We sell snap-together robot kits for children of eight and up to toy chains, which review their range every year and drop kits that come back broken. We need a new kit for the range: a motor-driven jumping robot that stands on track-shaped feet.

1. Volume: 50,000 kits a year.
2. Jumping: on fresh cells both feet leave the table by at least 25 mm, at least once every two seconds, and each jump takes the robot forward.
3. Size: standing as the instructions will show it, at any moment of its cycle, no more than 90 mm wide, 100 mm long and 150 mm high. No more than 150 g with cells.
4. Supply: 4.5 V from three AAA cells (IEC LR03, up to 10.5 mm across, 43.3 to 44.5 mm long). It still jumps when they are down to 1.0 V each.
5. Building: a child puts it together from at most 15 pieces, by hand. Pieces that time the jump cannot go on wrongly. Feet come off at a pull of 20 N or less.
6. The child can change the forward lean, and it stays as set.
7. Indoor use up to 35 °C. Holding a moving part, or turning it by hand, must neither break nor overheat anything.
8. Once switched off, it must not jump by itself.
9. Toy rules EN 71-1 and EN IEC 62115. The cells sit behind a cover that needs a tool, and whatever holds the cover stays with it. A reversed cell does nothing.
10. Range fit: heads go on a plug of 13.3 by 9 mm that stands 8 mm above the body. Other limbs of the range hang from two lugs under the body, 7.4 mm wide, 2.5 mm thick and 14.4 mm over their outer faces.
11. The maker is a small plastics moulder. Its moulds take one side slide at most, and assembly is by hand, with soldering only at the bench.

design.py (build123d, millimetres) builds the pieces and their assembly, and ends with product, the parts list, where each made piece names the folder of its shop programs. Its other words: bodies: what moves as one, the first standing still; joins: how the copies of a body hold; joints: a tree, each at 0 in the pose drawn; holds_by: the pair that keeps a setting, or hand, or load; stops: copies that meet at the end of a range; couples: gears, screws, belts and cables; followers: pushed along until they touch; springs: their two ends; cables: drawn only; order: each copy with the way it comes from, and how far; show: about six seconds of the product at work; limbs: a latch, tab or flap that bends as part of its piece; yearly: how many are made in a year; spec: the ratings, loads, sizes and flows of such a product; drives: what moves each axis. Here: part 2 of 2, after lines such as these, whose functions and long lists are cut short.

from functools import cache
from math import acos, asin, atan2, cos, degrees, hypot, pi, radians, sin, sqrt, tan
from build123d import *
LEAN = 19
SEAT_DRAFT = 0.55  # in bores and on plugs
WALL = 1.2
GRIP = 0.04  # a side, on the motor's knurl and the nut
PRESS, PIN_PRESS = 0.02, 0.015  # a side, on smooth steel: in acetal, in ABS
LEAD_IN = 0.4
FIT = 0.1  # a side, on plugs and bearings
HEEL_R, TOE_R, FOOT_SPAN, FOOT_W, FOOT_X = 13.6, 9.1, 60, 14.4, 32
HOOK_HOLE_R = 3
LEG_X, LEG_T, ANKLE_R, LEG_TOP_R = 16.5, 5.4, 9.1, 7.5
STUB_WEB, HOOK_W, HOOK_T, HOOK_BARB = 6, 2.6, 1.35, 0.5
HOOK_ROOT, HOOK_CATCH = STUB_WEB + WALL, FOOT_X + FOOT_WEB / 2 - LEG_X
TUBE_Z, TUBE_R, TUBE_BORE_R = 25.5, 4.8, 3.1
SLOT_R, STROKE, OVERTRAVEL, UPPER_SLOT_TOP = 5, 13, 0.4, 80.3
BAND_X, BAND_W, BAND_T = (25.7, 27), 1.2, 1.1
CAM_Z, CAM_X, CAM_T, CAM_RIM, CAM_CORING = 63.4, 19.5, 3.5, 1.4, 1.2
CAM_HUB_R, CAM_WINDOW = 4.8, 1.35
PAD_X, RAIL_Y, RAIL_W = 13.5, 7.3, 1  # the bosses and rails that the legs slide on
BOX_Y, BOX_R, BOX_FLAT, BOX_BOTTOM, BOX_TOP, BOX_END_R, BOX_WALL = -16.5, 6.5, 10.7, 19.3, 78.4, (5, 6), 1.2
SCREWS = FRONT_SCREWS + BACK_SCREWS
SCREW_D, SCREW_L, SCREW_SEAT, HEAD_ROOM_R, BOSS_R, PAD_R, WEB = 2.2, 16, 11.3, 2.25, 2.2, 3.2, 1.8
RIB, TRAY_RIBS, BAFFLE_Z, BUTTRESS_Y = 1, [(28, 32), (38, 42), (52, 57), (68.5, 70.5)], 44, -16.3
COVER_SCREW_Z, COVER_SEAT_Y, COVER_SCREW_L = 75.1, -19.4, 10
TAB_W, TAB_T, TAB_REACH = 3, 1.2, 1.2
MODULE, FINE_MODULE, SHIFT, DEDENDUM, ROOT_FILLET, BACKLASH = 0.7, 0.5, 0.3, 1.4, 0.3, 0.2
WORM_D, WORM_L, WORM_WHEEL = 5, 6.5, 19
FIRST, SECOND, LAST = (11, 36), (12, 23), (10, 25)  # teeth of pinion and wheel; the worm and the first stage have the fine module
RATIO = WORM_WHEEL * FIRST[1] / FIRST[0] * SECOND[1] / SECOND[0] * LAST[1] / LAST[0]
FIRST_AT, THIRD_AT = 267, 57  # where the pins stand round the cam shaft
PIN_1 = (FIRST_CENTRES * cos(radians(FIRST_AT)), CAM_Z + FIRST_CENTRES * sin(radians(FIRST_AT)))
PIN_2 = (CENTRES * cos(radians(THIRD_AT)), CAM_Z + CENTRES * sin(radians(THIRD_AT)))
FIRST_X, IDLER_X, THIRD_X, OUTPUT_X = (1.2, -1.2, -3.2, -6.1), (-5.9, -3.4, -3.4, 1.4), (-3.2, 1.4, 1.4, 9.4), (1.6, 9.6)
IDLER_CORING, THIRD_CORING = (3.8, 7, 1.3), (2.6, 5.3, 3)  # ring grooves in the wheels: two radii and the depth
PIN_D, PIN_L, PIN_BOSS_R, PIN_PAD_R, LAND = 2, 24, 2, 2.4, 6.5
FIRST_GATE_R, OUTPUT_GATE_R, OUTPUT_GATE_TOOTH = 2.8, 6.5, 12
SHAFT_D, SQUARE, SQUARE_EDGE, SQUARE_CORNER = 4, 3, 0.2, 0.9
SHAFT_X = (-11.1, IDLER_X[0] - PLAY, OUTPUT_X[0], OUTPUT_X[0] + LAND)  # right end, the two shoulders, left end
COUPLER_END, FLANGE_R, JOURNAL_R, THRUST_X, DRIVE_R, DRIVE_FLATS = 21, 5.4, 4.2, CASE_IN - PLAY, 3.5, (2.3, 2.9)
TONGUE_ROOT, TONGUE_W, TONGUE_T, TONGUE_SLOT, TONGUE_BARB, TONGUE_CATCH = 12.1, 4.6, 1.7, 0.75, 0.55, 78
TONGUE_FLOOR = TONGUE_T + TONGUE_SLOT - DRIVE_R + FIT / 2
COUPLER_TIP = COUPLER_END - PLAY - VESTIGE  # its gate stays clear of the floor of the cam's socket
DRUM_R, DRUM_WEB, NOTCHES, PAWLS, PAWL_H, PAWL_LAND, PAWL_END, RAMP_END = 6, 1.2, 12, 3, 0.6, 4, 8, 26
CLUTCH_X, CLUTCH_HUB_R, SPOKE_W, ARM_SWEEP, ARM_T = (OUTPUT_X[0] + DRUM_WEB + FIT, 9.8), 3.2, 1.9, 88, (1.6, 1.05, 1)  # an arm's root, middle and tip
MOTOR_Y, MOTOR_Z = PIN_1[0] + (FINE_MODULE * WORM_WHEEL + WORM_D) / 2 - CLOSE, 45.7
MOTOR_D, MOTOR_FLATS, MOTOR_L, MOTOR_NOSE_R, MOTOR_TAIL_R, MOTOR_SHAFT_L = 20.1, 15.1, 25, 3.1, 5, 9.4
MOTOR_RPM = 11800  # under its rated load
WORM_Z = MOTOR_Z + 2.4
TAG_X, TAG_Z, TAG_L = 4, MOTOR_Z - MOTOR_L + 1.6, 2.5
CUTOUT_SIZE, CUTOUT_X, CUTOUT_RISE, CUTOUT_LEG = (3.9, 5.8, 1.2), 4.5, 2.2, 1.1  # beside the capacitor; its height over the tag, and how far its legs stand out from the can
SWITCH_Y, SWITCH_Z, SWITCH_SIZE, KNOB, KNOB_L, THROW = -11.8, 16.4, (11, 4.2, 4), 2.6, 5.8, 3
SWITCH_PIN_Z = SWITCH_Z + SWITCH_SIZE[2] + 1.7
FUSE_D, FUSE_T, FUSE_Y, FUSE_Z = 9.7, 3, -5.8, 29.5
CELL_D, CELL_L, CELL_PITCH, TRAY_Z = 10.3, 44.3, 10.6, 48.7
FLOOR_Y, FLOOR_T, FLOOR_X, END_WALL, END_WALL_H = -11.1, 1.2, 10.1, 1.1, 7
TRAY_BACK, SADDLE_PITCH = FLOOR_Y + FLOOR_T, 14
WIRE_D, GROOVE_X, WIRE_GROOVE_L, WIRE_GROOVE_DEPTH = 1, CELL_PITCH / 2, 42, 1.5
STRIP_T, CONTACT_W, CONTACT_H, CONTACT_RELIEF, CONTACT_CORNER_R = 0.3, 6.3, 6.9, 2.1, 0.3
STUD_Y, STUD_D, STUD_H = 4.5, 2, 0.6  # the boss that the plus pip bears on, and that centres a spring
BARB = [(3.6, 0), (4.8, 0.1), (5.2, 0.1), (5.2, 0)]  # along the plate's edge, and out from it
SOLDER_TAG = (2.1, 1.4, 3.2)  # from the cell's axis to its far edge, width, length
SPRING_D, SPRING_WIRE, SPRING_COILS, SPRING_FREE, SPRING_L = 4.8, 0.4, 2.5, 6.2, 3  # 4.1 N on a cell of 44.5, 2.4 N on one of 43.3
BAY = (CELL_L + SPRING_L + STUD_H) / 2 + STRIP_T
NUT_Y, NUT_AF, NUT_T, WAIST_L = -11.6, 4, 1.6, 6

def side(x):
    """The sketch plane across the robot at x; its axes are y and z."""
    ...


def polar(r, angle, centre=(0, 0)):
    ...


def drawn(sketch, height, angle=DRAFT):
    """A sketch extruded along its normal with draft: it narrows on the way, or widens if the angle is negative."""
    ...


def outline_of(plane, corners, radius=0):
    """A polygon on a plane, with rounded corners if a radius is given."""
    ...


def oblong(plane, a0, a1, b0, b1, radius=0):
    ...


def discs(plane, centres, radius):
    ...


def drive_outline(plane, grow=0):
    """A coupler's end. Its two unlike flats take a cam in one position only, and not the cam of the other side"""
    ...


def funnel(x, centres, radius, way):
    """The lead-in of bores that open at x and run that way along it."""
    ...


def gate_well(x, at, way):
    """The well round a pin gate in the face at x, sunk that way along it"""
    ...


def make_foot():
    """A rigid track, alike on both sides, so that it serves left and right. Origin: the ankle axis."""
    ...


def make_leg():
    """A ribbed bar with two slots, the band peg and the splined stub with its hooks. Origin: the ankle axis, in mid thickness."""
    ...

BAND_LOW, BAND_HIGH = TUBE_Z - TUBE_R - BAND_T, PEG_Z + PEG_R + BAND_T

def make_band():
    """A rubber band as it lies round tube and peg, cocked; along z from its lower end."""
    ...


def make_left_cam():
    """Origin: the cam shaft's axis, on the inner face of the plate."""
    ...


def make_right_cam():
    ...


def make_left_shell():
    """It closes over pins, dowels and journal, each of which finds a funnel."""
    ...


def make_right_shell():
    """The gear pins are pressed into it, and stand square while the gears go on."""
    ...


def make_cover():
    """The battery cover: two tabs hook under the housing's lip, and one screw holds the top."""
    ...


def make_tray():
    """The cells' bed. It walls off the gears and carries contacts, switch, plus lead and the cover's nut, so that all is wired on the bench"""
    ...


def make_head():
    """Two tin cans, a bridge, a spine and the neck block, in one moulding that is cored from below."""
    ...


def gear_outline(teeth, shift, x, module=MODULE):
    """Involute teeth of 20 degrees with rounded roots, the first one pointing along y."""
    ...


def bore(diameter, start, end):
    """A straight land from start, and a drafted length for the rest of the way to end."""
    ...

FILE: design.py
def compound_gear(wheel, pinion, module, faces, hole, draft=0):
    """A wheel of the given outline and a pinion of so many teeth in one. faces: x of the wheel's two faces, and of the pinion's two."""
    outer, step, start, end = faces
    with BuildPart() as gear:
        for teeth, width in ((wheel, step - outer), (gear_outline(pinion, SHIFT, start, module), end - start)):
            if draft:
                add(drawn(teeth, width, draft))
            else:
                extrude(teeth, amount=width, dir=(1, 0, 0))
        if start != step:
            add(drawn(discs(side(start), [(0, 0)], module * (pinion / 2 + 1.4)), step - start, -1))
        add(bore(hole, end, outer), mode=Mode.SUBTRACT)
        ends = gear.faces().sort_by(Axis.X)
        chamfer(ends[0].inner_wires()[0].edges() + ends[-1].inner_wires()[0].edges(), 0.3)
    return gear.part


@cache
def make_worm_wheel():
    wheel = gear_outline(WORM_WHEEL, 0, FIRST_X[0], FINE_MODULE)
    with BuildPart() as gear:
        add(compound_gear(wheel, FIRST[0], FINE_MODULE, FIRST_X, PIN_D + 1.5 * FIT, SEAT_DRAFT))
        add(gate_well(FIRST_X[0], (FIRST_GATE_R, 0), -1), mode=Mode.SUBTRACT)
    return gear.part


def ring_groove(x, inner, outer, depth):
    """It cores a wheel from its face at x."""
    return drawn(discs(side(x), [(0, 0)], outer) - discs(side(x), [(0, 0)], inner), depth, 1)


@cache
def make_idler_gear():
    """It runs on the round middle of the cam shaft."""
    with BuildPart() as gear:
        add(compound_gear(gear_outline(FIRST[1], -SHIFT, IDLER_X[0], FINE_MODULE), SECOND[0], MODULE, IDLER_X, SHAFT_D + 1.5 * FIT))
        add(ring_groove(IDLER_X[0], *IDLER_CORING), mode=Mode.SUBTRACT)
    return gear.part


@cache
def make_third_gear():
    with BuildPart() as gear:
        add(compound_gear(gear_outline(SECOND[1], -SHIFT, THIRD_X[0]), LAST[0], MODULE, THIRD_X, PIN_D + 1.5 * FIT))
        add(ring_groove(THIRD_X[0], *THIRD_CORING), mode=Mode.SUBTRACT)
    return gear.part


def drum_outline(x):
    """The ratchet inside the output gear: each notch has a radial flank that drives, and a long ramp."""
    floor, pitch = DRUM_R + PAWL_H + FIT, 360 / NOTCHES
    with BuildLine() as notch:
        Polyline(polar(DRUM_R, -0.3), polar(floor, -0.3), polar(floor, PAWL_LAND + 1), polar(DRUM_R, RAMP_END))
        ThreePointArc(polar(DRUM_R, RAMP_END), polar(DRUM_R, (RAMP_END + pitch) / 2), polar(DRUM_R, pitch - 0.3))
    with BuildSketch(side(x)) as outline:
        make_face([edge.rotate(Axis.Z, k * pitch) for k in range(NOTCHES) for edge in notch.edges()])
    return outline.sketch


OUTPUT_GATE = polar(OUTPUT_GATE_R, 360 * OUTPUT_GATE_TOOTH / LAST[1])


@cache
def make_output_gear():
    """A toothed drum that turns on the hub of the clutch coupler, and drives its pawls."""
    start, end = OUTPUT_X
    with BuildPart() as gear:
        extrude(gear_outline(LAST[1], -SHIFT, start), amount=end - start, dir=(1, 0, 0))
        add(drawn(drum_outline(CLUTCH_X[1]), start + DRUM_WEB - CLUTCH_X[1], SEAT_DRAFT), mode=Mode.SUBTRACT)
        extrude(discs(side(start), [(0, 0)], CLUTCH_HUB_R), amount=DRUM_WEB, mode=Mode.SUBTRACT)
        add(funnel(start + DRUM_WEB, [(0, 0)], CLUTCH_HUB_R - FIT, -1), mode=Mode.SUBTRACT)
        add(funnel(end, [(0, 0)], DRUM_R + 0.2, -1), mode=Mode.SUBTRACT)
        add(gate_well(start, OUTPUT_GATE, 1), mode=Mode.SUBTRACT)
    return gear.part


@cache
def make_worm():
    """One start, right-handed, along z, with a lead angle of 5.7 degrees; with the motor's drag it holds the cocked bands."""
    lead, tip, root = pi * FINE_MODULE, WORM_D / 2 + FINE_MODULE, WORM_D / 2 - 1.3 * FINE_MODULE
    wide = lambda r: lead / 4 + BACKLASH / 6 + (r - WORM_D / 2) * tan(radians(20))
    out = tip + 0.1
    with BuildPart() as groove:
        with BuildLine():
            path = Helix(lead, lead, WORM_D / 2)
        sweep(outline_of(Plane.XZ, [(root, -wide(root)), (out, -wide(out)), (out, wide(out)), (root, wide(root))]), path, is_frenet=True)
    with BuildPart() as worm:
        Cylinder(tip, WORM_L, rotation=(0, 0, 45), align=(Align.CENTER, Align.CENTER, Align.MIN))
        chamfer(worm.edges().filter_by(GeomType.CIRCLE), 0.6)
        for k in range(-1, int(WORM_L / lead) + 2):
            add(groove.part.moved(Pos(0, 0, k * lead)), mode=Mode.SUBTRACT)
        Cylinder(1 - GRIP, 3 * WORM_L, mode=Mode.SUBTRACT)
    return worm.part


def square_corners(grow=0):
    """The section of the cam shaft's ends: a square that lacks one corner, so that each coupler goes on in one position only."""
    half = SQUARE / 2 + grow
    edge, key = half - SQUARE_EDGE, half - SQUARE_CORNER
    return [(-half, -edge), (-edge, -half), (edge, -half), (half, -edge), (half, key), (key, half), (-edge, half), (-half, edge)]


@cache
def make_shaft():
    """It keeps both cams in phase, and its shoulders stop the couplers."""
    right, a, b, left = SHAFT_X
    with BuildPart() as shaft:
        extrude(outline_of(side(right), square_corners()), amount=left - right)
        chamfer(shaft.edges().filter_by(Axis.X, reverse=True), 0.1)
        extrude(discs(side(a), [(0, 0)], SHAFT_D / 2), amount=b - a)
    return shaft.part


def shaft_socket(mouth, floor):
    """The press seat for one end of the cam shaft, with its lead-in."""
    with BuildPart() as socket:
        add(outline_of(side(mouth), square_corners(0.3)))
        add(outline_of(side(mouth + LEAD_IN), square_corners(-PRESS)))
        loft(ruled=True)
        extrude(outline_of(side(mouth), square_corners(-PRESS)), amount=floor - mouth)
    return socket.part


def coupler_tongue():
    """It snaps into the cam's window at a push of 25 N, and lets go at a pull of about 50 N: a foot comes off first."""
    back, crest, catch = DRIVE_R - FIT / 2, DRIVE_R + FIT + TONGUE_BARB, CAM_X - CAM_WINDOW
    edge = catch + (crest - back) / tan(radians(TONGUE_CATCH))
    section = [(TONGUE_ROOT, 0), (CAM_X - FIT / 2, 0), (CAM_X - FIT / 2, back), (edge + 0.15, crest), (edge, crest), (catch, back), (TONGUE_ROOT, back)]
    with BuildPart() as tongue:
        revolve(outline_of(Plane.XY, section), Axis.X)
        extrude(oblong(side(0), -TONGUE_W / 2, TONGUE_W / 2, -2 * back, TONGUE_T - back), amount=CAM_X, mode=Mode.INTERSECT)
    return tongue.part


def coupler_end(start):
    """The journal from start on, and the keyed end for the left cam, with a sprung tongue opposite the wide flat."""
    with BuildPart() as end:
        add(drawn(discs(side(start), [(0, 0)], JOURNAL_R), PAD_X + 0.3 - start, SEAT_DRAFT))
        chamfer(end.faces().sort_by(Axis.X)[-1].edges(), 0.2)
        extrude(drive_outline(side(PAD_X)), amount=COUPLER_TIP - PAD_X)
        chamfer(end.faces().sort_by(Axis.X)[-1].edges(), LEAD_IN)
        extrude(oblong(side(TONGUE_ROOT), -FLANGE_R, FLANGE_R, -FLANGE_R, TONGUE_FLOOR), amount=COUPLER_END, mode=Mode.SUBTRACT)
        add(coupler_tongue())
    return end.part


@cache
def make_coupler():
    """The right end of the cam shaft: hub, thrust flange, journal and keyed end."""
    floor, mouth = -SHAFT_X[0] + FIT, -SHAFT_X[1]
    with BuildPart() as coupler:
        add(drawn(discs(side(mouth), [(0, 0)], DRIVE_R), THRUST_X - mouth, -1))
        add(drawn(discs(side(THRUST_X - WALL), [(0, 0)], FLANGE_R), WALL, 1))
        add(coupler_end(THRUST_X))
        add(shaft_socket(mouth, floor), mode=Mode.SUBTRACT)
        mirror(about=Plane.YZ, mode=Mode.REPLACE)
    return coupler.part


def spoke_outline():
    """The spokes that carry the clutch's arms; they also centre the drum, and their ends take the thrust."""
    with BuildSketch() as spokes:
        with PolarLocations(0, PAWLS, -ARM_SWEEP):
            Rectangle(2 * DRUM_R, SPOKE_W, align=(Align.MIN, Align.CENTER))
        Circle(DRUM_R - FIT, mode=Mode.INTERSECT)
        Circle(CLUTCH_HUB_R)
    return spokes.sketch


def clutch_outline(x):
    """Hub, spokes and three tapering arms, each with a pawl at its tip."""
    outer, crest, (root_t, middle_t, tip_t) = DRUM_R - FIT, DRUM_R + PAWL_H, ARM_T
    middle = (PAWL_END - ARM_SWEEP) / 2
    with BuildSketch() as arm:
        with BuildLine():
            ThreePointArc(polar(outer, -ARM_SWEEP), polar(outer, middle), polar(outer, 0))
            Polyline(polar(outer, 0), polar(crest, 0), polar(crest, PAWL_LAND), polar(outer, PAWL_END), polar(outer - tip_t, PAWL_END))
            ThreePointArc(polar(outer - tip_t, PAWL_END), polar(outer - middle_t, middle), polar(outer - root_t, -ARM_SWEEP))
            Line(polar(outer - root_t, -ARM_SWEEP), polar(outer, -ARM_SWEEP))
        make_face()
    with BuildSketch(side(x)) as outline:
        add(spoke_outline())
        with PolarLocations(0, PAWLS):
            add(arm.sketch)
        fillet([v for v in outline.vertices() if hypot(v.X, v.Y) < outer - middle_t], 0.55)
    return outline.sketch


@cache
def make_clutch_coupler():
    """The left end of the cam shaft. Its pawls jump the drum's notches at 0.25 to 0.3 N m, and at a fraction of that the other way round."""
    (start, end), mouth, floor = CLUTCH_X, SHAFT_X[2], SHAFT_X[3] + FIT
    with BuildPart() as coupler:
        add(drawn(clutch_outline(end), start - end, SEAT_DRAFT))
        add(drawn(discs(side(end), [(0, 0)], CLUTCH_HUB_R - 0.01), mouth - end, SEAT_DRAFT))
        chamfer(coupler.faces().sort_by(Axis.X)[0].edges(), 0.3)
        extrude(side(end) * spoke_outline(), amount=THRUST_X - end)
        add(coupler_end(end))
        add(shaft_socket(mouth, floor), mode=Mode.SUBTRACT)
        add(drawn(discs(side(floor), [(0, 0)], SQUARE / 2 - 0.1), TONGUE_ROOT - RIB - floor), mode=Mode.SUBTRACT)
    return coupler.part


# ---------------------------------------------------------------- contacts


def contact_blank(cells):
    """The corners of the flat plate: x from the outer cell's axis toward the middle, y from the tray's floor.
    The terminal has a solder tag; the bridge is cut back round the boss of the cover's nut."""
    edge, (reach, width, length) = CONTACT_W / 2 - 0.05, SOLDER_TAG
    corners = [(-edge, CONTACT_H), (-edge, CONTACT_RELIEF), (-1.5, 0.5), (0.2, 0.5)]
    if cells == 1:
        return corners[:-1] + [(reach - width, 0.5), (reach - width, -length), (reach, -length), (reach, 0), (edge, 0), (edge, CONTACT_H)]
    far = CELL_PITCH + edge
    return corners + [(1, 0), (CELL_PITCH - 4, 0), (CELL_PITCH - 2.8, CONTACT_RELIEF), (far, CONTACT_RELIEF), (far, CONTACT_H)]


def contact(cells):
    """A plate with a boss for each cell, and a barb on each edge that bites into the tray's slot."""
    corners, studs = contact_blank(cells), [(k * CELL_PITCH, STUD_Y) for k in range(cells)]
    with BuildPart() as plate:
        with BuildSketch():
            add(outline_of(Plane.XY, corners, CONTACT_CORNER_R))
            for (x, _), way in ((corners[0], -1), (corners[-1], 1)):
                add(outline_of(Plane.XY, [(x + way * out, y) for y, out in BARB]))
        extrude(amount=STRIP_T)
        for z, mode in ((STRIP_T, Mode.ADD), (0, Mode.SUBTRACT)):
            with Locations(*[(x, y, z) for x, y in studs]):
                Cone(STUD_D / 2 + STUD_H, STUD_D / 2, STUD_H, align=(Align.CENTER, Align.CENTER, Align.MIN), mode=mode)
    return plate.part


@cache
def make_bridge_contact():
    return contact(2)


@cache
def make_terminal_contact():
    """The other hand of outline from the bridge, since it lies at the other side of the tray."""
    with BuildPart() as terminal:
        mirror(contact(1), about=Plane.YZ)
    return terminal.part


@cache
def make_contact_spring():
    """The coil at the minus end of each cell, as fitted."""
    with BuildPart() as spring:
        with BuildSketch():
            Circle(SPRING_D / 2)
            Circle(SPRING_D / 2 - SPRING_WIRE, mode=Mode.SUBTRACT)
        extrude(amount=SPRING_L)
    return spring.part


# ---------------------------------------------------------------- bought parts


def make_motor():
    """Size 130: the can with its end cap and two tags. Origin: the front face."""
    with BuildPart() as motor:
        with BuildSketch():
            Circle(MOTOR_D / 2)
            Rectangle(MOTOR_D, MOTOR_FLATS, mode=Mode.INTERSECT)
        extrude(amount=-MOTOR_L)
        extrude(discs(Plane.XY, [(0, 0)], MOTOR_NOSE_R), amount=1.7)
        extrude(discs(Plane.XY.offset(-MOTOR_L), [(0, 0)], MOTOR_TAIL_R), amount=-2.3)
        with Locations(*[(x, -MOTOR_FLATS / 2, TAG_Z - MOTOR_Z) for x in (-TAG_X, TAG_X)]):
            Box(1.6, 2 * TAG_L, 0.3)
        extrude(discs(Plane.XY.offset(-MOTOR_L), [(0, 0)], 1.03), amount=2 * MOTOR_L, mode=Mode.SUBTRACT)
    return motor.part


def make_motor_shaft():
    with BuildPart() as shaft:
        extrude(discs(Plane.XY.offset(0.1 - MOTOR_L), [(0, 0)], 1), amount=MOTOR_L + MOTOR_SHAFT_L - 0.1)
    return shaft.part


def make_capacitor():
    """A ceramic disc whose two leads lie on the motor's tags. Origin: between the tags, on their upper face."""
    with BuildPart() as capacitor:
        with Locations((0, 0, 5)):
            Cylinder(2.3, 2, rotation=(90, 0, 0))
        fillet(capacitor.edges().filter_by(GeomType.CIRCLE), 0.8)
        for way in (1, -1):
            with BuildLine(Plane.XZ):
                lead = FilletPolyline((way * 1.2, 4.5), (way * 1.2, 0.24), (way * (TAG_X + 0.6), 0.24), radius=1)
            sweep(discs(Plane(lead @ 0, z_dir=lead % 0), [(0, 0)], 0.25), lead)
    return capacitor.part


def make_thermal_cutout():
    """A flat body against the motor's can; its lower leg lies on a tag. Origin: on the can's front flat, level with the tag's upper face."""
    width, length, thick = CUTOUT_SIZE
    low, high, out, back = CUTOUT_RISE, CUTOUT_RISE + length, -CUTOUT_LEG, 0.2 - CUTOUT_LEG
    lower_leg = [(back, low + 0.5), (back, low - 0.4), (-1.8, low - 1), (-1.8, 0), (-2.45, 0),
                 (-2.45, 0.2), (-2, 0.2), (-2, low - 0.9), (out, low - 0.3), (out, low + 0.5)]  # it passes in front of the capacitor's lead
    with BuildPart() as cutout:
        extrude(oblong(side(0), -thick, 0, low, high), amount=width / 2, both=True)
        extrude(oblong(side(0), out, back, high - 0.5, high + 2.4), amount=0.8, both=True)
        extrude(outline_of(side(0), lower_leg), amount=0.8, both=True)
    return cutout.part


def make_fuse():
    """A resettable disc fuse whose bent leads lie on two pins of the switch. Origin: between these pins."""
    y, z, spread = FUSE_Y - SWITCH_Y, FUSE_Z - SWITCH_PIN_Z, THROW / 2 + 0.64
    with BuildPart() as fuse:
        with Locations((0, y, z)):
            Cylinder(FUSE_D / 2, FUSE_T, rotation=(90, 0, 0))
        fillet(fuse.edges().filter_by(GeomType.CIRCLE), 1)
        for x in (-spread, spread):
            with BuildLine():
                lead = FilletPolyline((x, -0.6, 0), (x, y, 0), (x, y, z), radius=1)
            sweep(discs(Plane(lead @ 0, z_dir=lead % 0), [(0, 0)], 0.25), lead)
    return fuse.part


def make_switch():
    """The body of a slide switch with three pins. Origin: the middle of the face that the knob leaves."""
    length, width, height = SWITCH_SIZE
    with BuildPart() as switch:
        Box(length, width, height, align=(Align.CENTER, Align.CENTER, Align.MIN))
        Box(KNOB + THROW, KNOB + 0.1, 2, mode=Mode.SUBTRACT)
        with Locations((0, 0, 1.6)):
            Box(KNOB + THROW + 2.2, KNOB + 0.7, 1.3, mode=Mode.SUBTRACT)
        with Locations(*[(x, 0, height) for x in (-THROW, 0, THROW)]):
            Box(0.8, 0.4, 5)
    return switch.part


def make_switch_knob():
    with BuildPart() as knob:
        extrude(oblong(Plane.XY.offset(-KNOB_L), -KNOB / 2, KNOB / 2, -KNOB / 2, KNOB / 2), amount=KNOB_L + 1)
        with Locations((0, 0, 1.6)):
            Box(KNOB + 2, KNOB + 0.6, 1.2)
    return knob.part


def make_cell():
    with BuildPart() as cell:
        Cylinder(CELL_D / 2, CELL_L - 1.2, align=(Align.CENTER, Align.CENTER, Align.MIN))
        chamfer(cell.edges().filter_by(GeomType.CIRCLE), 0.4)
        Cylinder(1.85, CELL_L, align=(Align.CENTER, Align.CENTER, Align.MIN))
    return cell.part


def pan_screw(shank, head_d, head_h):
    """A cross-recessed pan head on a shank given as (radius, z) from the tip up."""
    with BuildPart() as screw:
        with BuildSketch(Plane.XZ) as section:
            Polygon((0, shank[0][1]), *shank, (head_d / 2, 0), (head_d / 2, head_h), (0, head_h), align=None)
            fillet(section.vertices().group_by(Axis.Y)[-1].sort_by(Axis.X)[-1], 0.6 * head_h)
        revolve(axis=Axis.Z)
        for turn in (0, 90):
            arm = outline_of(Plane.XZ.rotated((0, 0, turn)), [(-1.3, head_h + 0.1), (-0.4, 0.4), (0.4, 0.4), (1.3, head_h + 0.1)])
            extrude(arm, amount=0.25, both=True, mode=Mode.SUBTRACT)
    return screw.part


def make_housing_screw():
    return pan_screw([(0.2, -SCREW_L), (SCREW_D / 2, 1.75 - SCREW_L), (SCREW_D / 2, 0)], 4.2, 1.8)


def make_cover_screw():
    """M2 x 10, waisted under the head so that it stays in the cover."""
    return pan_screw([(0.75, -COVER_SCREW_L), (1, 0.25 - COVER_SCREW_L), (1, -WAIST_L - 0.3), (0.75, -WAIST_L), (0.75, 0)], 4, 1.6)


def make_nut():
    with BuildPart() as nut:
        with BuildSketch():
            RegularPolygon(NUT_AF / 2, 6, major_radius=False)
            Circle(1, mode=Mode.SUBTRACT)
        extrude(amount=NUT_T)
    return nut.part


def make_pin():
    with BuildPart() as pin:
        Cylinder(PIN_D / 2, PIN_L, align=(Align.CENTER, Align.CENTER, Align.MIN))
        chamfer(pin.edges().filter_by(GeomType.CIRCLE), 0.2)
    return pin.part


# ---------------------------------------------------------------- assembly

UPRIGHT = Pos(0, 0, HEEL_R) * Rot(LEAN, 0, 0)
ON_SHAFT = UPRIGHT * Pos(0, 0, CAM_Z)
OTHER_SIDE = Rot(0, 0, 180)
OTHER_END = Pos(0, 0, 2 * TRAY_Z) * Rot(0, 180, 0)
MOTOR_AT = UPRIGHT * Pos(0, MOTOR_Y, MOTOR_Z)


def meshing(stage, turn, way):
    """How far the pinion of a stage is turned that lies in that direction from its wheel so turned."""
    pinion, wheel = stage
    return way + 180 + 180 / pinion - (turn - way) * wheel / pinion


THIRD_TURN = meshing(LAST, 0, THIRD_AT)
IDLER_TURN = meshing(SECOND, THIRD_TURN, THIRD_AT + 180)
FIRST_TURN = meshing(FIRST, IDLER_TURN, FIRST_AT)
WORM_TURN = 270 - FIRST_TURN * WORM_WHEEL - 360 * (PIN_1[1] - WORM_Z) / (pi * FINE_MODULE)


def contact_at(x):
    """On the tray's lower end wall, at the cell whose axis is at x."""
    return Pos(x, FLOOR_Y, TRAY_Z - BAY) * Rot(0, 0, 180)


# the plate under the minus end of each cell: the outer cells point up, the middle one down
MINUS_ENDS = [UPRIGHT * (Pos() if k else OTHER_END) * contact_at(k * CELL_PITCH) * Pos(0, 0, STRIP_T) for k in (-1, 0, 1)]

if __name__ == "__main__":
    housing_screw, cell, pin = make_housing_screw(), make_cell(), make_pin()
    assembly = Compound(children=[
        Pos(FOOT_X, 0, HEEL_R) * make_foot(),  # Foot-1
        Pos(-FOOT_X, 0, HEEL_R) * make_foot(),  # Foot-2
        UPRIGHT * Pos(LEG_X, 0, 0) * make_leg(),  # Leg-1
        UPRIGHT * OTHER_SIDE * Pos(LEG_X, 0, 0) * make_leg(),  # Leg-2
        *[UPRIGHT * Pos(hand * x, 0, BAND_LOW) * make_band() for hand in (1, -1) for x in BAND_X],  # Rubber band
        ON_SHAFT * Pos(CAM_X, 0, 0) * make_left_cam(),  # Left cam-1
        ON_SHAFT * Pos(-CAM_X, 0, 0) * make_right_cam(),  # Right cam-1
        UPRIGHT * make_head(),  # Head-1
        UPRIGHT * make_left_shell(),  # Left shell-1
        UPRIGHT * make_right_shell(),  # Right shell-1
        *[UPRIGHT * Pos(SCREW_SEAT, y, z) * Rot(0, 90, 0) * housing_screw for y, z in SCREWS],  # Housing screw
        UPRIGHT * make_cover(),  # Battery cover-1
        UPRIGHT * Pos(0, COVER_SEAT_Y, COVER_SCREW_Z) * Rot(90, 0, 0) * make_cover_screw(),  # Cover screw-1
        UPRIGHT * Pos(0, NUT_Y, COVER_SCREW_Z) * Rot(-90, 0, 0) * make_nut(),  # Cover nut-1
        UPRIGHT * make_tray(),  # Battery tray-1
        *[UPRIGHT * end * contact_at(CELL_PITCH) * make_bridge_contact() for end in (Pos(), OTHER_END)],  # Bridge contact
        *[UPRIGHT * end * contact_at(-CELL_PITCH) * make_terminal_contact() for end in (Pos(), OTHER_END)],  # Terminal contact
        *[plate * Pos(0, STUD_Y, 0) * make_contact_spring() for plate in MINUS_ENDS],  # Contact spring
        *[plate * Pos(0, FLOOR_Y - BOX_Y, SPRING_L) * cell for plate in MINUS_ENDS],  # Cell
        UPRIGHT * Pos(0, SWITCH_Y, SWITCH_Z) * make_switch(),  # Switch-1
        UPRIGHT * Pos(-THROW / 2, SWITCH_Y, SWITCH_Z) * make_switch_knob(),  # Switch knob-1
        UPRIGHT * Pos(-THROW / 2, SWITCH_Y, SWITCH_PIN_Z) * make_fuse(),  # Fuse-1
        MOTOR_AT * make_motor(),  # Motor-1
        MOTOR_AT * make_motor_shaft(),  # Motor shaft-1
        UPRIGHT * Pos(0, MOTOR_Y - MOTOR_FLATS / 2 - 1.3, TAG_Z + 0.15) * make_capacitor(),  # Capacitor-1
        UPRIGHT * Pos(CUTOUT_X, MOTOR_Y - MOTOR_FLATS / 2, TAG_Z + 0.15) * make_thermal_cutout(),  # Thermal cutout-1
        UPRIGHT * Pos(0, MOTOR_Y, WORM_Z) * Rot(0, 0, WORM_TURN) * make_worm(),  # Worm-1
        *[UPRIGHT * Pos(-PIN_L / 2, y, z) * Rot(0, 90, 0) * pin for y, z in (PIN_1, PIN_2)],  # Gear pin
        UPRIGHT * Pos(0, *PIN_1) * Rot(FIRST_TURN, 0, 0) * make_worm_wheel(),  # Worm wheel-1
        ON_SHAFT * Rot(IDLER_TURN, 0, 0) * make_idler_gear(),  # Idler gear-1
        UPRIGHT * Pos(0, *PIN_2) * Rot(THIRD_TURN, 0, 0) * make_third_gear(),  # Third gear-1
        ON_SHAFT * make_output_gear(),  # Output gear-1
        ON_SHAFT * make_shaft(),  # Cam shaft-1
        ON_SHAFT * make_clutch_coupler(),  # Clutch coupler-1
        ON_SHAFT * make_coupler(),  # Coupler-1
    ])


def spot(x, y, z):
    """A point of the upright drawing, where it lies in the leaning robot."""
    return list((UPRIGHT * Pos(x, y, z)).position)


def heading(x, y, z):
    """The same for a direction."""
    return list((Rot(LEAN, 0, 0) * Pos(x, y, z)).position)


def moulded(folder, material, finish):
    return {"folder": folder, "material": material, "finish": finish}


LEFT, RIGHT, UP, DOWN, FORWARD, BACK = [1, 0, 0], [-1, 0, 0], heading(0, 0, 1), heading(0, 0, -1), heading(0, -1, 0), heading(0, 1, 0)
PALE, DARK, RED, BLACK, NATURAL = "#c6c6c9 plastic", "#606264 plastic", "#c4132f plastic", "#161616 plastic", "#f0eee4 plastic"
MOTOR_NAME = f"DC motor 130 with knurled shaft, 4.5 V, 2.2 ohm, 0.64 A at {MOTOR_RPM} rpm"
SWITCH_NAME = "slide switch SPDT 6 V 1.5 A"
TAG_Y, WIRE_X = FLOOR_Y + SOLDER_TAG[2], CELL_PITCH - SOLDER_TAG[0] + SOLDER_TAG[1] / 2
MOTOR_TAG_Y = MOTOR_Y - MOTOR_FLATS / 2 - TAG_L
GROOVE_TOP, GROOVE_BOTTOM, IN_GROOVE = TRAY_Z + WIRE_GROOVE_L / 2, TRAY_Z - WIRE_GROOVE_L / 2, TRAY_BACK - WIRE_D / 2
RATED, SLIP = 140, 250  # N mm at the cams
HOOK_BEND, ANKLE_PULL = 3.6, 10  # degrees and mm, to free a foot


def lead(colour, *points):
    return {"d": WIRE_D, "finish": f"{colour} plastic", "through": [["torso", spot(*p), heading(*toward)] for p, toward in points]}

def hook(name, leg, hand, up):
    """The upper (up = 1) or lower hook of a leg, which bends toward the ankle axis."""
    low, high = sorted((up * 0.8, up * (HOOK_HOLE_R + 1)))
    return {"name": name, "of": leg, "box": [[HOOK_ROOT + 0.05, -HOOK_W, low], [HOOK_CATCH + 2, HOOK_W, high]],
            "at": spot(hand * (LEG_X + HOOK_ROOT), 0, up * (HOOK_HOLE_R - HOOK_T / 2)), "axis": heading(0, hand * up, 0), "range": [0, HOOK_BEND]}


def ankle(which, on, moves, hand, pair):
    """A foot is pulled off its splines, turned by whole teeth of 9 degrees and pushed on again; it bends the hooks aside itself"""
    return {"name": f"{which} ankle", "type": "turn-slide", "on": on, "moves": moves, "at": spot(hand * FOOT_X, 0, 0), "axis": RIGHT,
            "range": {"slide": [0, ANKLE_PULL], "turn": [-180, 180]}, "comes_out": True, "lifted": True, "holds_by": pair,
            "after": {f"{which} upper hook": HOOK_BEND, f"{which} lower hook": HOOK_BEND, f"{which} ankle.slide": ANKLE_PULL}}


product = {
    "name": "Jumping robot kit with track-shaped feet",
    "yearly": 50000,
    "pieces": {
        "Foot": moulded("foot", "ABS", DARK),
        "Leg": moulded("leg", "ABS", RED),
        "Left cam": moulded("left_cam", "acetal (POM)", BLACK),
        "Right cam": moulded("right_cam", "acetal (POM)", BLACK),
        "Head": moulded("head", "ABS", DARK),
        "Left shell": moulded("left_shell", "ABS", PALE),
        "Right shell": moulded("right_shell", "ABS", PALE),
        "Battery cover": moulded("cover", "ABS", PALE),
        "Battery tray": moulded("tray", "ABS", PALE),
        "Worm": moulded("worm", "acetal (POM)", NATURAL),
        "Worm wheel": moulded("worm_wheel", "PA6", NATURAL),
        "Idler gear": moulded("idler_gear", "acetal (POM)", NATURAL),
        "Third gear": moulded("third_gear", "PA6", NATURAL),
        "Output gear": moulded("output_gear", "acetal (POM)", NATURAL),
        "Coupler": moulded("coupler", "acetal (POM)", NATURAL),
        "Clutch coupler": moulded("clutch_coupler", "acetal (POM)", NATURAL),
        "Cam shaft": {"folder": "shaft", "material": "cold-heading steel C10C", "finish": "zinc steel"},
        "Bridge contact": {"folder": "bridge_contact", "material": "steel DC01", "finish": "nickel"},
        "Terminal contact": {"folder": "terminal_contact", "material": "steel DC01", "finish": "nickel"},
        "Contact spring": {"folder": "contact_spring", "material": "spring steel", "finish": "nickel"},
        "Rubber band": {"bought": "rubber band, 50 mm flat length, 1.5 x 1.5", "material": "rubber NR", "finish": "#dca548 rubber", "grams": 0.2},
        "Motor": {"bought": MOTOR_NAME, "material": "steel", "finish": "zinc steel", "grams": 16.5},
        "Motor shaft": {"bought": MOTOR_NAME, "material": "steel", "finish": "steel", "grams": 0.8},
        "Capacitor": {"bought": "ceramic capacitor 100 nF 50 V", "material": "ceramic", "finish": "#c8822d plastic", "grams": 0.1},
        "Thermal cutout": {"bought": "thermal cut-out, opens at 77 °C, resetting, 9 V 3 A, body 5.8 x 3.9 x 1.2", "material": "PA6", "finish": BLACK, "grams": 0.1},
        "Switch": {"bought": SWITCH_NAME, "material": "steel", "finish": "nickel", "grams": 0.5},
        "Switch knob": {"bought": SWITCH_NAME, "material": "PA6", "finish": BLACK, "grams": 0.1},
        "Fuse": {"bought": "resettable fuse (PTC) 60 V, 0.65 A hold, 1.3 A trip", "material": "epoxy", "finish": "#e0b822 plastic", "grams": 0.4},
        "Cell": {"bought": "CELL AAA", "grams": 11.2},
        "Gear pin": {"bought": f"ISO2338 {PIN_D}x{PIN_L}"},
        "Housing screw": {"bought": f"TAPPING {SCREW_D}x{SCREW_L}"},
        # its thread cuts through the cover's hole when first driven, and then keeps it there
        "Cover screw": {"bought": "captive pan head screw M2x10, cross recess, locking patch", "material": "steel", "finish": "nickel", "grams": 0.3,
                        "threads": [{"male": True, "d": 2, "pitch": 0.4, "from": [0, 0, -WAIST_L - 0.3], "to": [0, 0, -COVER_SCREW_L]}]},
        "Cover nut": {"bought": "ISO4032 M2"},
    },
    # each band is counted with its leg, though it spans from leg to torso
    "bodies": {
        "left foot": ["Foot-1"],
        "left leg": ["Leg-1", "Rubber band-1", "Rubber band-2"],
        "torso": ["Right shell-1", "Left shell-1", "Head-1", "Battery cover-1", "Battery tray-1", "Cover screw-1", "Cover nut-1",
                  "Motor-1", "Capacitor-1", "Thermal cutout-1", "Switch-1", "Fuse-1", "Gear pin-1", "Gear pin-2",
                  "Bridge contact-1", "Bridge contact-2", "Terminal contact-1", "Terminal contact-2", "Cell-1", "Cell-2", "Cell-3",
                  "Contact spring-1", "Contact spring-2", "Contact spring-3",
                  *[f"Housing screw-{k + 1}" for k in range(len(SCREWS))]],
        "right leg": ["Leg-2", "Rubber band-3", "Rubber band-4"],
        "right foot": ["Foot-2"],
        "cam shaft": ["Cam shaft-1", "Output gear-1", "Clutch coupler-1", "Coupler-1", "Left cam-1", "Right cam-1"],
        "third gear": ["Third gear-1"],
        "idler gear": ["Idler gear-1"],
        "worm wheel": ["Worm wheel-1"],
        "rotor": ["Motor shaft-1", "Worm-1"],
        "switch knob": ["Switch knob-1"],
    },
    "joins": [
        ["Worm-1", "Motor shaft-1", "press"],
        ["Clutch coupler-1", "Cam shaft-1", "press"],
        ["Coupler-1", "Cam shaft-1", "press"],
        ["Left cam-1", "Clutch coupler-1", "snap"],
        ["Right cam-1", "Coupler-1", "snap"],
        ["Gear pin-1", "Right shell-1", "press"],
        ["Gear pin-2", "Right shell-1", "press"],
        ["Switch-1", "Battery tray-1", "press"],
        ["Head-1", "Right shell-1", "snap"],
        ["Cover nut-1", "Battery tray-1", "press"],  # only until the shells' ribs shut it in
        *[[f"{kind} contact-{k}", "Battery tray-1", "press"] for kind in ("Bridge", "Terminal") for k in (1, 2)],  # barbed
        ["Contact spring-1", "Terminal contact-1", "solder"],
        ["Contact spring-2", "Bridge contact-2", "solder"],
        ["Contact spring-3", "Bridge contact-1", "solder"],
        ["Capacitor-1", "Motor-1", "solder"],
        ["Thermal cutout-1", "Motor-1", "solder"],
        ["Fuse-1", "Switch-1", "solder"],
    ],
    "joints": [
        ankle("left", "left foot", "left leg", 1, ["Foot-1", "Leg-1"]),
        {"name": "left slide", "type": "slide", "on": "left leg", "moves": "torso", "at": spot(LEG_X, 0, TUBE_Z), "axis": UP, "range": [0, STROKE]},
        {"name": "right slide", "type": "slide", "on": "torso", "moves": "right leg", "at": spot(-LEG_X, 0, TUBE_Z), "axis": DOWN, "range": [0, STROKE]},
        ankle("right", "right leg", "right foot", -1, ["Foot-2", "Leg-2"]),
        {"name": "cams", "type": "hinge", "on": "torso", "moves": "cam shaft", "at": spot(0, 0, CAM_Z), "axis": LEFT},
        {"name": "third gear", "type": "hinge", "on": "torso", "moves": "third gear", "at": spot(0, *PIN_2), "axis": LEFT},
        {"name": "idler gear", "type": "hinge", "on": "torso", "moves": "idler gear", "at": spot(IDLER_X[1], 0, CAM_Z), "axis": LEFT},
        {"name": "worm wheel", "type": "hinge", "on": "torso", "moves": "worm wheel", "at": spot(0, *PIN_1), "axis": LEFT},
        {"name": "rotor", "type": "hinge", "on": "torso", "moves": "rotor", "at": spot(0, MOTOR_Y, MOTOR_Z), "axis": UP},
        {"name": "switch", "type": "slide", "on": "torso", "moves": "switch knob", "at": spot(0, SWITCH_Y, SWITCH_Z), "axis": LEFT, "range": [0, THROW],
         "holds_by": ["Switch-1", "Switch knob-1"]},
    ],
    "limbs": [hook(f"{which} {place} hook", leg, hand, up) for which, leg, hand in (("left", "Leg-1", 1), ("right", "Leg-2", -1)) for place, up in (("upper", 1), ("lower", -1))],
    "stops": [
        {"joint": "left slide", "at": STROKE, "between": ["Left shell-1", "Leg-1"]},
        {"joint": "right slide", "at": STROKE, "between": ["Right shell-1", "Leg-2"]},
        {"joint": "switch", "at": 0, "between": ["Switch knob-1", "Switch-1"]},
        {"joint": "switch", "at": THROW, "between": ["Switch knob-1", "Switch-1"]},
    ],
    "couples": [
        {"follows": "third gear", "drive": "cams", "ratio": -LAST[1] / LAST[0], "between": ["Third gear-1", "Output gear-1"]},
        {"follows": "idler gear", "drive": "third gear", "ratio": -SECOND[1] / SECOND[0], "between": ["Idler gear-1", "Third gear-1"]},
        {"follows": "worm wheel", "drive": "idler gear", "ratio": -FIRST[1] / FIRST[0], "between": ["Worm wheel-1", "Idler gear-1"]},
        {"follows": "rotor", "drive": "worm wheel", "ratio": -WORM_WHEEL, "between": ["Worm-1", "Worm wheel-1"]},
    ],
    "followers": [
        {"joint": "left slide", "between": ["Left cam-1", "Leg-1"], "toward": 1},
        {"joint": "right slide", "between": ["Leg-2", "Right cam-1"], "toward": 1},
    ],
    "springs": [
        *[{"copy": f"Rubber band-{k + 1}", "from": ["torso", spot(x, 0, BAND_LOW)], "to": [leg, spot(x, 0, BAND_HIGH)]}
          for k, (leg, x) in enumerate((leg, hand * x) for leg, hand in (("left leg", 1), ("right leg", -1)) for x in BAND_X)],
        *[{"copy": f"Contact spring-{k + 1}", "from": ["torso", list((plate * Pos(0, STUD_Y, 0)).position)],
           "to": ["torso", list((plate * Pos(0, STUD_Y, SPRING_L)).position)]} for k, plate in enumerate(MINUS_ENDS)],
    ],
    # The motor gives 2.5 mN m an ampere over 0.2 A, and 1.1 mN m at its rating, through 298 to 1 at an efficiency of 0.43.
    # The bands pull 8 N released and 11 N cocked, and ask 0.11 N m at most. The clutch sets the peak: stalled, the motor
    # would give 0.37 N m on new cells and 0.29 N m at 1.2 V a cell, and it still cocks the bands at 0.9 V a cell.
    "drives": [{"joint": "cams", "by": ["Motor-1", "Motor shaft-1"], "rated": RATED / 1000, "peak": SLIP / 1000, "speed": round(MOTOR_RPM * 6 / RATIO)}],
    # Red: plus terminal, through the tray's groove, to the switch's left pin. The fuse leads from its middle pin to its right pin,
    # and yellow from there to the thermal cut-out on the motor. Black: motor to minus terminal. All 26 AWG, soldered on the bench; yellow and black
    # are long enough for tray and motor to go in one after the other. The switch is the stop: it cuts the plus lead.
    "cables": [
        lead("red", ((WIRE_X, TAG_Y, TRAY_Z + BAY - STRIP_T), (-1, 0, -0.2)), ((GROOVE_X + 0.5, TRAY_BACK + 1, GROOVE_TOP), (-0.4, -0.3, -1)),
             ((GROOVE_X, IN_GROOVE, GROOVE_TOP - 5), (0, 0, -1)), ((GROOVE_X, IN_GROOVE, GROOVE_BOTTOM + 6), (0, 0, -1)),
             ((GROOVE_X, TRAY_BACK + 0.9, GROOVE_BOTTOM), (0, 0.3, -1)), ((3.6, TRAY_BACK + 1.7, SWITCH_PIN_Z + 2), (-0.3, -0.1, -1)),
             ((THROW, SWITCH_Y + 0.2, SWITCH_PIN_Z - 0.7), (0, -1, 0))),
        lead("yellow", ((-THROW, SWITCH_Y + 0.2, SWITCH_PIN_Z - 1), (0, 1, 0)), ((-6.2, -6.6, 23.2), (-0.5, -0.3, 1)), ((-6.8, -8.9, 32), (0.1, 0, 1)),
             ((0, -6.5, 41.5), (1, 0.3, 0)), ((6, -4, 35), (0, 0, -1)),              ((CUTOUT_X, MOTOR_Y - MOTOR_FLATS / 2 - CUTOUT_LEG, TAG_Z + 0.15 + CUTOUT_RISE + CUTOUT_SIZE[1] + 1.4), (-0.2, 1, -0.2))),
        lead("black", ((-TAG_X - 0.3, MOTOR_TAG_Y + 0.3, TAG_Z + 0.3), (-0.2, 0.1, 1)), ((-4.6, -2.2, 29), (0.1, 0, 1)), ((-1, -2.6, 38.5), (0, 0, 1)),
             ((-4.2, -3.4, 42.2), (-1, -0.3, 0)), ((-7.6, -5, 38.5), (0, -0.2, -1)), ((-WIRE_X, TAG_Y, TRAY_Z - BAY + STRIP_T), (-0.1, -0.1, -1))),
    ],
    "order": [
        {"group": "motor", "steps": [
            {"put": ["Motor-1", "Motor shaft-1"]},
            {"put": ["Worm-1"], "from": UP, "travel": 12},
            {"put": ["Capacitor-1"], "from": FORWARD, "travel": 10},
            {"put": ["Thermal cutout-1"], "from": FORWARD, "travel": 10}]},
        {"group": "switch", "steps": [
            {"put": ["Switch-1", "Switch knob-1"]},
            {"put": ["Fuse-1"], "from": BACK, "travel": 5}]},
        *[{"group": f"sprung contact {k}", "steps": [{"put": [plate]}, {"put": [f"Contact spring-{k}"], "from": way, "travel": 5}]}
          for k, plate, way in ((1, "Terminal contact-1", UP), (2, "Bridge contact-2", DOWN), (3, "Bridge contact-1", UP))],
        {"group": "tray", "steps": [
            {"put": ["Battery tray-1"]},
            *[{"put": [part], "from": FORWARD, "travel": 15} for part in ("@sprung contact 1", "@sprung contact 2", "@sprung contact 3", "Terminal contact-2")],
            {"put": ["Cover nut-1"], "from": BACK, "travel": 5},
            {"put": ["@switch"], "from": BACK, "travel": 10}]},
        {"group": "cam shaft", "steps": [
            {"put": ["Coupler-1"]},
            {"put": ["Cam shaft-1"], "from": LEFT, "travel": 10}]},
        {"group": "clutch", "steps": [
            {"put": ["Output gear-1"]},
            {"put": ["Clutch coupler-1"], "from": LEFT, "travel": 12}]},
        # the right shell lies on its side, and each part drops on an axle that already stands
        {"group": "motor unit", "steps": [
            {"put": ["Right shell-1"]},
            {"put": ["Gear pin-1", "Gear pin-2"], "from": LEFT, "travel": 25},
            {"put": ["@cam shaft"], "from": LEFT, "travel": 35},
            {"put": ["@tray"], "from": LEFT, "travel": 20},
            {"put": ["@motor"], "from": LEFT, "travel": 22},
            *[{"put": [part], "from": LEFT, "travel": 22} for part in ("Idler gear-1", "Worm wheel-1", "Third gear-1", "@clutch")],
            {"put": ["Left shell-1"], "from": LEFT, "travel": 25},
            {"put": [f"Housing screw-{k + 1}" for k in range(len(SCREWS))], "from": LEFT, "travel": 20},
            *[{"put": [f"Cell-{k}"], "from": FORWARD, "travel": 15} for k in (2, 1, 3)],
            {"put": ["Battery cover-1"], "path": [heading(0, 0, TAB_REACH + 0.3), heading(0, -12, 0)]},
            {"put": ["Cover screw-1"], "from": FORWARD, "travel": 15},
            {"put": ["Leg-1"], "from": LEFT, "travel": 20},
            {"put": ["Leg-2"], "from": RIGHT, "travel": 20},
            {"put": ["Left cam-1"], "from": LEFT, "travel": 20},
            {"put": ["Right cam-1"], "from": RIGHT, "travel": 20}]},
        {"put": ["Foot-1"]},
        {"put": ["@motor unit"], "from": RIGHT, "travel": 12},
        {"put": ["Foot-2"], "from": RIGHT, "travel": 12},
        {"put": ["Head-1"], "from": UP, "travel": 12},
        {"put": ["Rubber band-1"], "from": LEFT, "travel": 8},
        {"put": ["Rubber band-2"], "from": LEFT, "travel": 8},
        {"put": ["Rubber band-3"], "from": RIGHT, "travel": 8},
        {"put": ["Rubber band-4"], "from": RIGHT, "travel": 8},
    ],
    "show": [
        {"move": {"switch": THROW}, "seconds": 0.5},
        {"move": {"cams": 1080}, "seconds": 4.6, "steady": True},
        {"move": {"switch": 0}, "seconds": 0.5},
    ],
    # the work of both legs is stated on the left slide
    "spec": {"grams": 115, "volts": 4.5, "size": [79, 85, 123],
             "work": [{"drive": "cams", "by": "motor", "out": "left slide", "travel": STROKE, "newtons": 11, "rated": RATED}]},
}
